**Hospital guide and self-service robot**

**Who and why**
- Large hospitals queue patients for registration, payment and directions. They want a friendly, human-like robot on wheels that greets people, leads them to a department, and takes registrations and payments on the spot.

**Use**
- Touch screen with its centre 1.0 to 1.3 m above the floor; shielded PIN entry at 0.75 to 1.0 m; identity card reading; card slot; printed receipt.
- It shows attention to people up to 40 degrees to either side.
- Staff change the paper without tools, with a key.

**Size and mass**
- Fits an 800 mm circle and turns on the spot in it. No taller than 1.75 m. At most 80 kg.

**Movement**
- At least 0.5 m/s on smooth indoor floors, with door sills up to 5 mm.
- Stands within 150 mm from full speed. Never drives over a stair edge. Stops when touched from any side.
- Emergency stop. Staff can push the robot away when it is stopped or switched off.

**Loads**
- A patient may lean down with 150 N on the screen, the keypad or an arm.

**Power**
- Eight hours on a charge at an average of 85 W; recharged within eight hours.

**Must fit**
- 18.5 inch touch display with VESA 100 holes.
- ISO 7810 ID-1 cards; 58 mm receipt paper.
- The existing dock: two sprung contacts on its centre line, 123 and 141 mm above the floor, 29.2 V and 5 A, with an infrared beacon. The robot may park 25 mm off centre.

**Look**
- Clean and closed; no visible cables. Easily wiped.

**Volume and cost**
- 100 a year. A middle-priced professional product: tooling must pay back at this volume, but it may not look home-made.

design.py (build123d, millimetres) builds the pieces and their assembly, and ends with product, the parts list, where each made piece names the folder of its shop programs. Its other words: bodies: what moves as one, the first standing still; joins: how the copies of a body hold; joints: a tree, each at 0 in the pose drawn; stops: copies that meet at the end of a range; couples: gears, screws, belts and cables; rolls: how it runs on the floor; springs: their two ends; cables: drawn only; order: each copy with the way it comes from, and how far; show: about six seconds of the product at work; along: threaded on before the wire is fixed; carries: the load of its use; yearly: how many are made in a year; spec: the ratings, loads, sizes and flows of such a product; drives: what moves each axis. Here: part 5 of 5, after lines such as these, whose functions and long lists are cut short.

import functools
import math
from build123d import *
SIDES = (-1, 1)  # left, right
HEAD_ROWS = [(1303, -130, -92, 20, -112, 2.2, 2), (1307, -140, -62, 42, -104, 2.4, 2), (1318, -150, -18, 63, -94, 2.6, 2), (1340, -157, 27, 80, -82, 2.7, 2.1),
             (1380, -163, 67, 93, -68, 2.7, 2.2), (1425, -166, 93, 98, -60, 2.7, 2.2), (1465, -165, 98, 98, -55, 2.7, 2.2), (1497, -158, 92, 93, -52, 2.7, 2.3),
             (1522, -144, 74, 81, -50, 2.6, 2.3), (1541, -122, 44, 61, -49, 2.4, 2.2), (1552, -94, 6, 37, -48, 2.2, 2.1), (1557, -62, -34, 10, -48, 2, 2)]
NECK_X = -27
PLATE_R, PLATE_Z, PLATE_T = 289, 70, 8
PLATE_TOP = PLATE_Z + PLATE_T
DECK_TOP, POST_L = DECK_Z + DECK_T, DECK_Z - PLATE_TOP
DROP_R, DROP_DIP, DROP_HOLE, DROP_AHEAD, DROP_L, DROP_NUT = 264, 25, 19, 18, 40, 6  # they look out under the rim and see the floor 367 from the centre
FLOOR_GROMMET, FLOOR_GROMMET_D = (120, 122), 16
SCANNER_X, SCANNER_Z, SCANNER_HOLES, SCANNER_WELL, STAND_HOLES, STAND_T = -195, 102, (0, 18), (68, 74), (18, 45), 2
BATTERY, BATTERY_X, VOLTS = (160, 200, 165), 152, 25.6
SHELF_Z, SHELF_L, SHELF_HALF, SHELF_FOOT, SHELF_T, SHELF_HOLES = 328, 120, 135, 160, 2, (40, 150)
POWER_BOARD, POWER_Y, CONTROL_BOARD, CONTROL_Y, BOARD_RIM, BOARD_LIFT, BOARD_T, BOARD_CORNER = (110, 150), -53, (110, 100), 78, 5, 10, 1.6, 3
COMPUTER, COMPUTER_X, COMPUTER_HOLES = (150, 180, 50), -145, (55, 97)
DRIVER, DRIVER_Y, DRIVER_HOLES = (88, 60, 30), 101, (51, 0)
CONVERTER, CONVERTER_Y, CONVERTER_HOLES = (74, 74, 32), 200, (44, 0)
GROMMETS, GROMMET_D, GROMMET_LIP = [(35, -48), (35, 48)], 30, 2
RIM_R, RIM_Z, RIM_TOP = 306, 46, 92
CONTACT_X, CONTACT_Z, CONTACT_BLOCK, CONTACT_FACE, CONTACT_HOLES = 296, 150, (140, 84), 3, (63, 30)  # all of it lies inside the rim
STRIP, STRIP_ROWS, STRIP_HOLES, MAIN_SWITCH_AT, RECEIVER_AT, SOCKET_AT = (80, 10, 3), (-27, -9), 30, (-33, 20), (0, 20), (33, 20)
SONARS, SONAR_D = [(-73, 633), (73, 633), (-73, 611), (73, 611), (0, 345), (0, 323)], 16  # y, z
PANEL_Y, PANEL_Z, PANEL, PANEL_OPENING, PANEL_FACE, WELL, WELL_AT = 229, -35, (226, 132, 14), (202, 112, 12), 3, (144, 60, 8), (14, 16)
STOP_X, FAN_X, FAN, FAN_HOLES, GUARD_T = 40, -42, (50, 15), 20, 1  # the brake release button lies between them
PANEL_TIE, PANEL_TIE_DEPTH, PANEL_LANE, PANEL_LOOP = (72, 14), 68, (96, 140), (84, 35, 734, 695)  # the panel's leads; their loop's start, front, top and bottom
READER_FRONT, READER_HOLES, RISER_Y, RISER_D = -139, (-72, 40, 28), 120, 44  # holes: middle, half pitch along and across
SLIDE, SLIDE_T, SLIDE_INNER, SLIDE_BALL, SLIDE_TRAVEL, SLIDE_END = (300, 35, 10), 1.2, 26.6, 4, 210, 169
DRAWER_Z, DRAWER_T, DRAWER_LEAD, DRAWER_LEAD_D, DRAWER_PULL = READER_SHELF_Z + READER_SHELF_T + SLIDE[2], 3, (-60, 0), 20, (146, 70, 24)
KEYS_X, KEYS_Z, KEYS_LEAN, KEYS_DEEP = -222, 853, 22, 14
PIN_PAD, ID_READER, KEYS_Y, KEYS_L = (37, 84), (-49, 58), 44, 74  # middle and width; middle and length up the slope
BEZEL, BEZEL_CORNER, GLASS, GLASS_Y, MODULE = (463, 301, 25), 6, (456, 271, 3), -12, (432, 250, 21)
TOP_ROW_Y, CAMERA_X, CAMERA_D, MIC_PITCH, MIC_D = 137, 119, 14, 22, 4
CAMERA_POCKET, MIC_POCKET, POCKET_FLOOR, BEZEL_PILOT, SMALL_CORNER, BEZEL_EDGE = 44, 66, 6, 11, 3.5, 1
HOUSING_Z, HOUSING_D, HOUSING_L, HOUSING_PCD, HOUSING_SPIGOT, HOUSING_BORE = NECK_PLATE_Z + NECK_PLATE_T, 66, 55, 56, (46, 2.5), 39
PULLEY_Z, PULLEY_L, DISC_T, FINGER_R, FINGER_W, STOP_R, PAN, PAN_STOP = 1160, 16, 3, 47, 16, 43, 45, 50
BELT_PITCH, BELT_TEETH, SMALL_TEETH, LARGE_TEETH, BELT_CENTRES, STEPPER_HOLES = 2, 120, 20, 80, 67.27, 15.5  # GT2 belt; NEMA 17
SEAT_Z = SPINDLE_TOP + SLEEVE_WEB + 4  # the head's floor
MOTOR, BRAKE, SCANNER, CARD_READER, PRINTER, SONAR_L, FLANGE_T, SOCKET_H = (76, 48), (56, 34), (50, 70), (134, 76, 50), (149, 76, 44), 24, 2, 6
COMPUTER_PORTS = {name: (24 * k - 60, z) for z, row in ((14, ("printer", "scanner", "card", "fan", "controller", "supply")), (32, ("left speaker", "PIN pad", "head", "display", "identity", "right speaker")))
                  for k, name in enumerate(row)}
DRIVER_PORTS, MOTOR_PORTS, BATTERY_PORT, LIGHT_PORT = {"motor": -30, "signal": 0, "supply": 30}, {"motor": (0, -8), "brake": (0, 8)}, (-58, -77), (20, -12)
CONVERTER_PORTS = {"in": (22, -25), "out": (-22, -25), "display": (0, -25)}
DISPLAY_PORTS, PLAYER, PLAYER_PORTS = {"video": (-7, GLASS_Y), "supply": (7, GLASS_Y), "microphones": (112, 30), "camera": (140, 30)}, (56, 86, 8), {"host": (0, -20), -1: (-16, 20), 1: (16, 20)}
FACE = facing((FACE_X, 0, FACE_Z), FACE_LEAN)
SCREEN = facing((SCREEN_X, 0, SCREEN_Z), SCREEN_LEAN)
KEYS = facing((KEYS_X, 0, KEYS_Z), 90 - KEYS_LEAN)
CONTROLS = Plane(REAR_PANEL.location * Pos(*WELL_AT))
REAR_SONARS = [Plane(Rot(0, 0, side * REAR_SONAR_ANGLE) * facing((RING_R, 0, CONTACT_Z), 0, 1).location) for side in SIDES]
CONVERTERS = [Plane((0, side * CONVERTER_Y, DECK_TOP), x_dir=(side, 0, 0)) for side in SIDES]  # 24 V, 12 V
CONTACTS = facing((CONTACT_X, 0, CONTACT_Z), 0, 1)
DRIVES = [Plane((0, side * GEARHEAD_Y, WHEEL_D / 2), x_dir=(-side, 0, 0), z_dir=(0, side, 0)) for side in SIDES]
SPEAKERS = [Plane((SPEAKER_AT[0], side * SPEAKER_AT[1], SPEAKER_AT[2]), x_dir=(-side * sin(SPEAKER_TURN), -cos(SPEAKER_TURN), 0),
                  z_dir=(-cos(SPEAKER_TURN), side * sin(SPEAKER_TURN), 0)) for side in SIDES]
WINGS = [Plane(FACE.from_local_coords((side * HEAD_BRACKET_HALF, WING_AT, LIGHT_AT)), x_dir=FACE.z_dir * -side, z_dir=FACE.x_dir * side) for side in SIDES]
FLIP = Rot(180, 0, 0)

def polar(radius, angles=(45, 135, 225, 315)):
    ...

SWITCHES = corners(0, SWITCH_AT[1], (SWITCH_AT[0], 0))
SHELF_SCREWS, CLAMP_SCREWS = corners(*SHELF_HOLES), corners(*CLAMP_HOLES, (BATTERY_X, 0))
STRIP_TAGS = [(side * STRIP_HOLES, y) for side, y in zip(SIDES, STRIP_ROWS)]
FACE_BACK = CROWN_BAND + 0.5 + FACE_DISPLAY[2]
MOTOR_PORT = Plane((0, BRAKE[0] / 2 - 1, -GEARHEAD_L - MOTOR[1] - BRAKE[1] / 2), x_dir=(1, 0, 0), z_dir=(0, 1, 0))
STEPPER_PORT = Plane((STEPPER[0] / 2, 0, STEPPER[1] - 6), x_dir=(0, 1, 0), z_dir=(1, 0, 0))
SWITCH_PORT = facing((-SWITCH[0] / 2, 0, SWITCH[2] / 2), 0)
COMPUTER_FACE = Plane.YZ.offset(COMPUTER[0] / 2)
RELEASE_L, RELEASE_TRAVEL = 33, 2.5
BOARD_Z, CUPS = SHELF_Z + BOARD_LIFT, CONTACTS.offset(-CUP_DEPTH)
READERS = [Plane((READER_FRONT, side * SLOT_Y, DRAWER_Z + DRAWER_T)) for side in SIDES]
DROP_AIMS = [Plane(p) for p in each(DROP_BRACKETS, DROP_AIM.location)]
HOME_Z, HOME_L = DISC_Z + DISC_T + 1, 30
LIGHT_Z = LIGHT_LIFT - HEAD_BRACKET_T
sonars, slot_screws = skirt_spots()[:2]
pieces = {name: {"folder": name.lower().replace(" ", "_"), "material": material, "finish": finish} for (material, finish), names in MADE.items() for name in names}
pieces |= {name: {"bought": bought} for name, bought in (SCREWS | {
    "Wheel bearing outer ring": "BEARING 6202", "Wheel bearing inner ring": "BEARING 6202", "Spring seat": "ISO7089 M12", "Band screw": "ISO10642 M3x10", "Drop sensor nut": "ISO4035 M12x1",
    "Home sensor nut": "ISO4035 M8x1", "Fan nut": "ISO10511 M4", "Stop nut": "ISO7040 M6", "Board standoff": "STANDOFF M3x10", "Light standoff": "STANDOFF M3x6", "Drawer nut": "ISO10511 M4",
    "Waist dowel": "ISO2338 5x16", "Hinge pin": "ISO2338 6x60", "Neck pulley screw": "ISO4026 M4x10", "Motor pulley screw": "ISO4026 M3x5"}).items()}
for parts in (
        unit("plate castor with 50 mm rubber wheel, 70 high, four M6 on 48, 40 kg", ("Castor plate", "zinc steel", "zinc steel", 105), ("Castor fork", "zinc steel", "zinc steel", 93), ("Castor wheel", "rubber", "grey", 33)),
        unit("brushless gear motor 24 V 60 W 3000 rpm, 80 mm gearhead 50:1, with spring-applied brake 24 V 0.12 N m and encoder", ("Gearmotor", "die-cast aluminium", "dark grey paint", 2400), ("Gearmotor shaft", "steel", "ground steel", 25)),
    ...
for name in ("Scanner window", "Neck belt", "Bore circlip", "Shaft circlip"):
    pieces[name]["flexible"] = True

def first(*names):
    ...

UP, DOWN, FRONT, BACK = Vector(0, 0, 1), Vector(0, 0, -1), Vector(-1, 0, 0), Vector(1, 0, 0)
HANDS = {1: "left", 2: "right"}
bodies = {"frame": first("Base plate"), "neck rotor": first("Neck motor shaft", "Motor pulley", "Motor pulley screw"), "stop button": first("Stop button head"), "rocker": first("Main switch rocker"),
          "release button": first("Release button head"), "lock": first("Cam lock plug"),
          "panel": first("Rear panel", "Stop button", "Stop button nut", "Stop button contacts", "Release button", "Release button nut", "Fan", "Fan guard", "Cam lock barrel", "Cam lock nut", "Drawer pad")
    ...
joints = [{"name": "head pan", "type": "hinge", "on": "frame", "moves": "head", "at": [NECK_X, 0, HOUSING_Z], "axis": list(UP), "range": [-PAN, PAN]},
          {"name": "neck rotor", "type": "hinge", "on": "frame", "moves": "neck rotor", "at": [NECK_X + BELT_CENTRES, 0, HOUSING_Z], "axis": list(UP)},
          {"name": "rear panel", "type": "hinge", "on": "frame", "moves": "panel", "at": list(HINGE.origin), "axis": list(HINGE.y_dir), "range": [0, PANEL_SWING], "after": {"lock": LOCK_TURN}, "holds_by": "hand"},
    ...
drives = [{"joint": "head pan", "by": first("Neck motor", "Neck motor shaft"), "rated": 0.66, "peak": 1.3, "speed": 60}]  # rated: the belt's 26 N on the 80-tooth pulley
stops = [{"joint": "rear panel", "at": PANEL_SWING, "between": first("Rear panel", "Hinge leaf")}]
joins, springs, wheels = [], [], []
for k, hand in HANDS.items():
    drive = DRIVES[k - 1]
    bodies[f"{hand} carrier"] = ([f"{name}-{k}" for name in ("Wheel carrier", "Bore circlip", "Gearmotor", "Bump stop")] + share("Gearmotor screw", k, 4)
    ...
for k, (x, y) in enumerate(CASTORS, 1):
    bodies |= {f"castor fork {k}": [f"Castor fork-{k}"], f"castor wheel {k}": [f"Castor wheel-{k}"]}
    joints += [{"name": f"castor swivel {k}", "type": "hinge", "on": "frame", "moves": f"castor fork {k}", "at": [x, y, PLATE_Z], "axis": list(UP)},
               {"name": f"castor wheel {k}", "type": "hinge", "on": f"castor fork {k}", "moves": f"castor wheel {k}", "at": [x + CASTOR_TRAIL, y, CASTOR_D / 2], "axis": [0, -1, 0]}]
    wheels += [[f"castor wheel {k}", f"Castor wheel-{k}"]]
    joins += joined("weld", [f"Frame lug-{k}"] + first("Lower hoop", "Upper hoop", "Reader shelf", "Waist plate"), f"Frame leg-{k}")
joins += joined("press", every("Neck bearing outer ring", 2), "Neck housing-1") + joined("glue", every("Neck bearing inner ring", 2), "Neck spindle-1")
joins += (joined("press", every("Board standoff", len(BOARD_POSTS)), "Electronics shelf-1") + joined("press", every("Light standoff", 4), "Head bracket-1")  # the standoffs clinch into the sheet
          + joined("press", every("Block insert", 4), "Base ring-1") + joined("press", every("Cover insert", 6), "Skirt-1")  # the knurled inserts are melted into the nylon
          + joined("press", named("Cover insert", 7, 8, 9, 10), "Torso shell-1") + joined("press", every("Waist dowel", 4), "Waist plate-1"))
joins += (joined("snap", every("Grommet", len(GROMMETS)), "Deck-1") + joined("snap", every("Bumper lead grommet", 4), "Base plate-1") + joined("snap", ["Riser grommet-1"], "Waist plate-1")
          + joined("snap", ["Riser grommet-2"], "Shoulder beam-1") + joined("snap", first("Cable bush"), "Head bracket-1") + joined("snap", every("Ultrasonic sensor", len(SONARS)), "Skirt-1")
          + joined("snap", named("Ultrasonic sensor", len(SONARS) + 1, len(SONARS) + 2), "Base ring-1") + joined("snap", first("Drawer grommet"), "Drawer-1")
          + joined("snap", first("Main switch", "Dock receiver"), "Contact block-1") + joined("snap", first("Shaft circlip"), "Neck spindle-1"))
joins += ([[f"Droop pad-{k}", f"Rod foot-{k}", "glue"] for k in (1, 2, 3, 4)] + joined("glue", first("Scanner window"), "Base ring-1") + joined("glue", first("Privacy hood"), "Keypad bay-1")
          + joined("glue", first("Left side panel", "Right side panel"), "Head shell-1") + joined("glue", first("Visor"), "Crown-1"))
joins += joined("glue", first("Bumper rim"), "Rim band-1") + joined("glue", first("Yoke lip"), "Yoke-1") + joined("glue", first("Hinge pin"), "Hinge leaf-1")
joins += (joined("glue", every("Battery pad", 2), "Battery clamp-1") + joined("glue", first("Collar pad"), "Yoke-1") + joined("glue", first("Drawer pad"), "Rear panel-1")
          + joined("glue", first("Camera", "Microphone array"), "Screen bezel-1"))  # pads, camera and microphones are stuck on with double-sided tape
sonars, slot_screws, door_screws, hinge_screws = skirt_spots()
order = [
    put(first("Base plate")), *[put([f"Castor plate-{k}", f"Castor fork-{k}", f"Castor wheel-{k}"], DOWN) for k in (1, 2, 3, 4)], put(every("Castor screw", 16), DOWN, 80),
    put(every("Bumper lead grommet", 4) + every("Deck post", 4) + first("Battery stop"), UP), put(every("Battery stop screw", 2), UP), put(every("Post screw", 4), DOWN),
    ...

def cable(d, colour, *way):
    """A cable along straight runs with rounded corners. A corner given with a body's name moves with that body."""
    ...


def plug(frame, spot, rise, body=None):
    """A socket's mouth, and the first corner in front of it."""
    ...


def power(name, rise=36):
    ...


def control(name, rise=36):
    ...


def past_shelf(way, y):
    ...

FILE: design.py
def host(name):
    """From a socket of the computer up past the front of the shelf."""
    y, z = COMPUTER_PORTS[name]
    ends = plug(Plane(Pos(COMPUTER_X, 0, DECK_TOP) * COMPUTER_FACE.offset(SOCKET_H).location), (y, z), 70 - z)
    return ends + [ends[1] + UP * (85 - z), *past_shelf(-1, y + z / 4)]


def converter(side, name, rise=160):
    return plug(CONVERTERS[side > 0].offset(CONVERTER[2] + SOCKET_H), CONVERTER_PORTS[name], rise)


def wheel_driver(side, name, rise):
    return plug(Plane((0, side * DRIVER_Y, DECK_TOP + DRIVER[2] + SOCKET_H)), (DRIVER_PORTS[name], 0), rise)


def riser(angle, top):
    """One lane up through the reader shelf, beside the drawer and over it, and through the waist."""
    x, y = polar(12, [angle])[0]
    return [(x, RISER_Y + y, 470), (x, RISER_Y + y, 740 + y / 2), (x, y, 776 + y / 2), (x, y, top)]


def from_floor(spot, shift, lane):
    """From under the base plate through the nearest of its bushes, over a motor, through a bush of the deck and up behind the shelf."""
    x, y = (math.copysign(v, sign) for v, sign in zip(FLOOR_GROMMET, spot))
    (a, b), (u, v) = polar(3.5, [shift])[0], polar(9, [lane])[0]
    deck = (GROMMETS[y > 0][0] + u, GROMMETS[y > 0][1] + v)
    return [(x + a, y + b, 54), (x + a, y + b, 165), *[(50, y + b, 165)] * (x > 0), (*deck, 165), (*deck, 280), *past_shelf(1, deck[1])]


def from_rear(frame, spot, reach, side, z):
    """From the back of the base ring, under the door's sill and round the battery, so that this lifts out freely."""
    ends = plug(frame, spot, -reach)
    return ends + [(ends[1].X, ends[1].Y, z), (ends[1].X, side * 116, z), (205, side * 116, z + 30), (80, side * 116, z + 160)]


def from_drawer(frame, spot, rise, lane):
    """Forward between the two units and down through the drawer; the loop under it follows the drawer out."""
    ends, (x, y) = plug(frame, spot, rise, "drawer"), polar(4, [lane])[0]
    corner = ends[1][1]
    way = [(corner.X, y, corner.Z + 6), (DRAWER_LEAD[0] + x, y, corner.Z + 6), (DRAWER_LEAD[0] + x, y, 620)]
    return ends + [["drawer", p] for p in way] + [(DRAWER_LEAD[0] + SLIDE_TRAVEL / 2 + x, y, 460), (DRAWER_LEAD[0] + SLIDE_TRAVEL / 2 + x, y, 425)]


def from_panel(depth, x, lane):
    """Tied together behind the stop button, then free in a loop beside the hinge, which pays out as the rear panel opens, and down outside the drawer's way."""
    way = outside(CONTROLS, (x, 0, -depth), (x, 0, lane - PANEL_TIE_DEPTH), (*PANEL_TIE, lane - PANEL_TIE_DEPTH))
    start, front, top, bottom = PANEL_LOOP
    loop = [(start + lane, top), (front, top), (front, bottom)]
    down_x, down_y = PANEL_LANE[0] + lane, PANEL_LANE[1]
    return [["panel", p] for p in way] + [(a, down_y + lane, z) for a, z in loop] + [(down_x, down_y, bottom), (down_x, down_y, 640), (60 + lane, 50, 540)]


def outside(frame, *spots):
    return [frame.from_local_coords(p) for p in spots]


# Rails. 25.6 V, 30 A: battery -> power board. The charging strips and socket, 29.2 V 5 A, reach the battery through diodes D1 and D3 and fuse F2, 7.5 A.
#   Switched 25.6 V, fuse F3 10 A: main switch -> 12 V converter (3.3 A) and printer converter (2.5 A peak); through F4, 2 A, -> stop loops and the controller board's 5 V converter.
#   Motor rail 25.6 V, fuse F1 20 A: relays K1 and K2, 30 A, in series -> both wheel drivers (3.8 A each, 7 A peak); through F5, 2 A, -> the neck driver on the controller board and relay K3 -> both brakes (0.3 A each).
#   K1 and K2 each have their own loop on the supply side: one contact of the stop button and one bumper switch; K3 hangs on K2's. Either loop cuts the motor rail, the brakes fall in, and the computer keeps running.
#   The controller reads both loops and the rail behind each relay, so it finds a welded contact, and after a stop it closes them again only on command: K1, which charges the rail through 22 ohm, then K2, then K3.
#   Nothing bridges a loop: the bumper switches close again by their own bleed, and it backs away with them working. Diodes across K1 and K2 lead braking current back to the battery.
#   Release 25.6 V, fuse F6 2 A, ahead of the main switch: while the release button is held it lifts both brakes, and the robot is pushed by hand. The controller keeps a tenth of the charge for this.
#   24 V, 4 A: printer converter -> receipt printer.
#   12 V, 10 A: converter -> computer and touch display; the computer passes 12 V on, limited to 1 A each, to the fan and to the face display, whose player board feeds the light boards.
#   5 V, 1 A: controller board -> ultrasonic, drop and home sensors and dock receiver. USB 5 V: computer -> scanner, readers, PIN pad; display -> camera, microphones.
# Each wheel driver has one cable to its gearmotor for phases, Hall sensors and encoder, and one from the controller board for speed, way, run and wheel pulses. The computer drives both speakers.
# Plugs, ring tags, the splices of the charging leads and the ties that bundle the harness and take its weight off the plugs are left out
DISPLAY_BACK, PLAYER_BACK = SCREEN.offset(-MODULE[2] - SOCKET_H), FACE.offset(-FACE_BACK - PLAYER[2] - SOCKET_H)
UNIT_BACKS = [Plane(frame.location * Plane.YZ.offset(size[0] + SOCKET_H).location) for frame, size in zip(READERS, (PRINTER, CARD_READER))]
cables = [
    cable(6, "red", *plug(Plane((BATTERY_X, 0, PLATE_TOP + BATTERY[2] + SOCKET_H)), BATTERY_PORT, 150), *power("battery", 60)[::-1]),
    cable(5, "red", *from_rear(CUPS.offset(-25), MAIN_SWITCH_AT, 18, -1, 225), *power("switch", 46)[::-1]),
    cable(4, "red", *from_rear(CUPS.offset(-CONTACT_FACE - 11), SOCKET_AT, 30, -1, 216), *power("charger")[::-1]),
    *[cable(2.5, colour, *from_rear(CONTACTS.offset(-CONTACT_FACE - 3), tag, 53, -1, 208 + 1.5 * side), *power("charger", 31)[::-1])
      for side, tag, colour in zip(SIDES, STRIP_TAGS, ("black", "red"))],
    cable(2.5, "green", *power("battery", 26), (*SHELF_SCREWS[2], 366), (*SHELF_SCREWS[2], DECK_TOP + SHELF_T + 4)),  # ties the chassis to the battery's minus
    cable(5, "red", *power("converter", 70), *converter(1, "in", 176)[::-1]),
    cable(4, "red", *power("printer", 54), *converter(-1, "in")[::-1]),
    cable(3, "grey", *power("controller", 34), *control("supply", 34)[::-1]),
    cable(2.5, "grey", *power("signals", 28), *control("signals", 28)[::-1]),
    cable(4, "black", *converter(1, "out", 186), *host("supply")[::-1]),
    cable(4, "grey", *control("host", 57), *host("controller")[::-1]),
    cable(4, "red", *from_drawer(UNIT_BACKS[0], (-10, 12), 26, 270), *converter(-1, "out", 186)[::-1]),
    cable(4, "grey", *from_drawer(UNIT_BACKS[0], (10, 12), 18, 150), *host("printer")[::-1]),
    cable(4, "grey", *from_drawer(UNIT_BACKS[1], (0, 12), 24, 30), *host("card")[::-1]),
    cable(4, "black", *plug(Plane.YZ.offset(SCANNER_X + SCANNER[0] / 2 + SOCKET_H), (0, SCANNER_Z + 12), 24), (-70, -10, 172), (28, -42, 172), (28, -42, 209), *host("scanner")[1::-1]),
    cable(5, "yellow", *from_panel(47, STOP_X, 3), *power("button", 70)[::-1]),
    *[cable(1.6, colour, *from_panel(RELEASE_L, 4 * k, k - 2), *[p + BACK * 2.5 * k for p in power("release", 70)[::-1]]) for k, colour in enumerate(("black", "blue", "red"), -1)],
    *[cable(1.6, colour, *from_panel(PANEL_FACE + FAN[1], FAN_X + side, side - 6), *[Vector(p) + Vector(0, side, 0) for p in host("fan")[::-1]]) for side, colour in zip(SIDES, ("black", "red"))],
    *[cable(3, "black", *plug(aim.offset(DROP_AHEAD - DROP_L), (0, 0), -7), *from_floor(aim.origin, 120 * (k % 2), 45 * k), *control(f"drop {k}", 54)[::-1]) for k, aim in enumerate(DROP_AIMS, 1)],
    *[cable(3, "black", *plug(seat.offset(-SONAR_L), (0, 0), -16), *([(-110, y * 0.6, 560)] if y else [(-205, 10, 300), (-150, 40, 300)]), (-80, 110, 410), *control(f"sonar {k}", 66)[::-1])
      for k, (seat, (y, _)) in enumerate(zip(sonars, SONARS), 1)],
    *[cable(3, "black", *from_rear(seat.offset(-SONAR_L), (0, 0), 15, 1, 208 + 2 * side), *control(f"sonar {k}", 44)[::-1]) for k, (seat, side) in enumerate(zip(REAR_SONARS, SIDES), len(SONARS) + 1)],
    cable(3, "black", *from_rear(CONTACTS.offset(-SONAR_L), RECEIVER_AT, 24, 1, 218), *control("dock", 40)[::-1]),
    *[cable(3.5, "grey", *host(name), *riser(angle, 858), (-100, -x, 858), *plug(KEYS.offset(-KEYS_DEEP), (x, KEYS_Y + 18), -10)[::-1])
      for name, x, angle in (("PIN pad", PIN_PAD[0], 225), ("identity", ID_READER[0], 135))],
    *[cable(d, "black", *start, *riser(angle, 1140), (-140, -DISPLAY_PORTS[name][0], 1140), *plug(DISPLAY_BACK, DISPLAY_PORTS[name], -30)[::-1])
      for d, name, start, angle in ((5, "video", host("display"), 90), (4, "supply", converter(1, "display"), 270))],
    *[cable(3, "black", *outside(SCREEN, (x, 122, -POCKET_FLOOR - 5), (x, 122, -25), (x, 85, -41)), *plug(DISPLAY_BACK, DISPLAY_PORTS[name], -14)[::-1])
      for name, x in (("camera", CAMERA_X), ("microphones", 20))],
    cable(5, "black", *host("head"), *riser(180, 1126), (NECK_X, 0, 1152), (NECK_X, 0, 1200), ["head", (NECK_X, 0, SEAT_Z - 20)], ["head", (NECK_X, 0, 1402)], *plug(PLAYER_BACK, PLAYER_PORTS["host"], -24, "head")[::-1]),
    cable(4, "grey", *control("neck", 70), *riser(0, 1140), (88, 0, 1140), *plug(Plane(Pos(NECK_X + BELT_CENTRES, 0, HOUSING_Z) * STEPPER_PORT.offset(SOCKET_H).location), (0, 0), 20)[::-1]),
    cable(3, "black", *control("home", 70), *riser(315, 1140), (-20, -74, 1140), (-20, -74, 1224), (-62, -40, 1224), *plug(Plane((NECK_X - STOP_R, 0, HOME_Z + HOME_L)), (0, 0), 14)[::-1])]
for side, hand in zip(SIDES, HANDS.values()):
    motor, (x, y) = Plane(DRIVES[side > 0].location * MOTOR_PORT.offset(SOCKET_H).location), GROMMETS[side > 0]
    switch = Plane(Pos(*SWITCHES[side > 0], PLATE_Z) * FLIP * SWITCH_PORT.offset(SOCKET_H).location)
    cables += [
        cable(5, "red", *wheel_driver(side, "supply", 40), *past_shelf(1, side * 108), *power(hand, 56)[::-1]),
        cable(4, "grey", *wheel_driver(side, "signal", 54), *past_shelf(-1, side * 112), *control(hand, 50)[::-1]),
        cable(6, "black", *wheel_driver(side, "motor", 36), (x, y, 267), (x, y, 168), *plug(motor, MOTOR_PORTS["motor"], 22, f"{hand} carrier")[::-1]),
        cable(3, "blue", *plug(motor, MOTOR_PORTS["brake"], 16, f"{hand} carrier"), (x + 3, y - side * 8, 172), (x + 3, y - side * 8, 285), *past_shelf(1, y - side * 16), *power(f"{hand} brake", 52)[::-1]),
        cable(3, "grey", *plug(switch, (0, 0), 18), *from_floor(switch.origin, 240, 202), *power(f"{hand} bumper", 50)[::-1]),
        cable(3, "red", *host(f"{hand} speaker"), *riser(side * 45, 1134), (-22, side * 30, 1134), (-22, side * 66, 1150), *plug(SPEAKERS[side > 0].offset(-32), (0, 0), -16)[::-1]),
        cable(2.5, "red", *plug(PLAYER_BACK, PLAYER_PORTS[side], -16, "head"), *[["head", p] for p in outside(WINGS[side > 0], (0, 42, -10), (0, 42, LIGHT_Z + 14))],
              *plug(WINGS[side > 0].offset(LIGHT_Z + BOARD_T), LIGHT_PORT, 12, "head")[::-1])]

product = {
    "name": "Hospital guide robot", "yearly": 100, "pieces": pieces, "bodies": bodies, "joins": joins, "joints": joints, "stops": stops, "springs": springs, "drives": drives,
    "couples": [{"follows": "neck rotor", "drive": "head pan", "between": first("Motor pulley", "Neck pulley"), "belt": "Neck belt-1"}],
    "rolls": {"along": list(FRONT), "wheels": wheels}, "cables": cables, "order": order,
    "carries": [{"on": ["Screen bezel-1"], "newtons": 150}, {"on": ["Keypad bay-1"], "newtons": 150}, {"on": ["Left forearm-1"], "newtons": 150}],  # a patient leans on it
    "show": [{"move": {"roll": 400}, "seconds": 1.5}, {"move": {"head pan": 40}, "seconds": 0.8}, {"move": {"head pan": -40}, "seconds": 1.4}, {"move": {"head pan": 0}, "seconds": 0.8},
             {"light": True, "seconds": 0.5}, {"move": {"roll": 800}, "seconds": 1.5}],
    "spec": {"size": [None, 2 * RIM_R, HEAD_ROWS[-1][0]], "grams": 65000, "volts": VOLTS, "watts": 85, "run_hours": 8,  # the mass is an estimate
             "mates": [["Screen carrier-1", "VESA 100"], ["Neck plate-1", "NEMA 17"]]}}
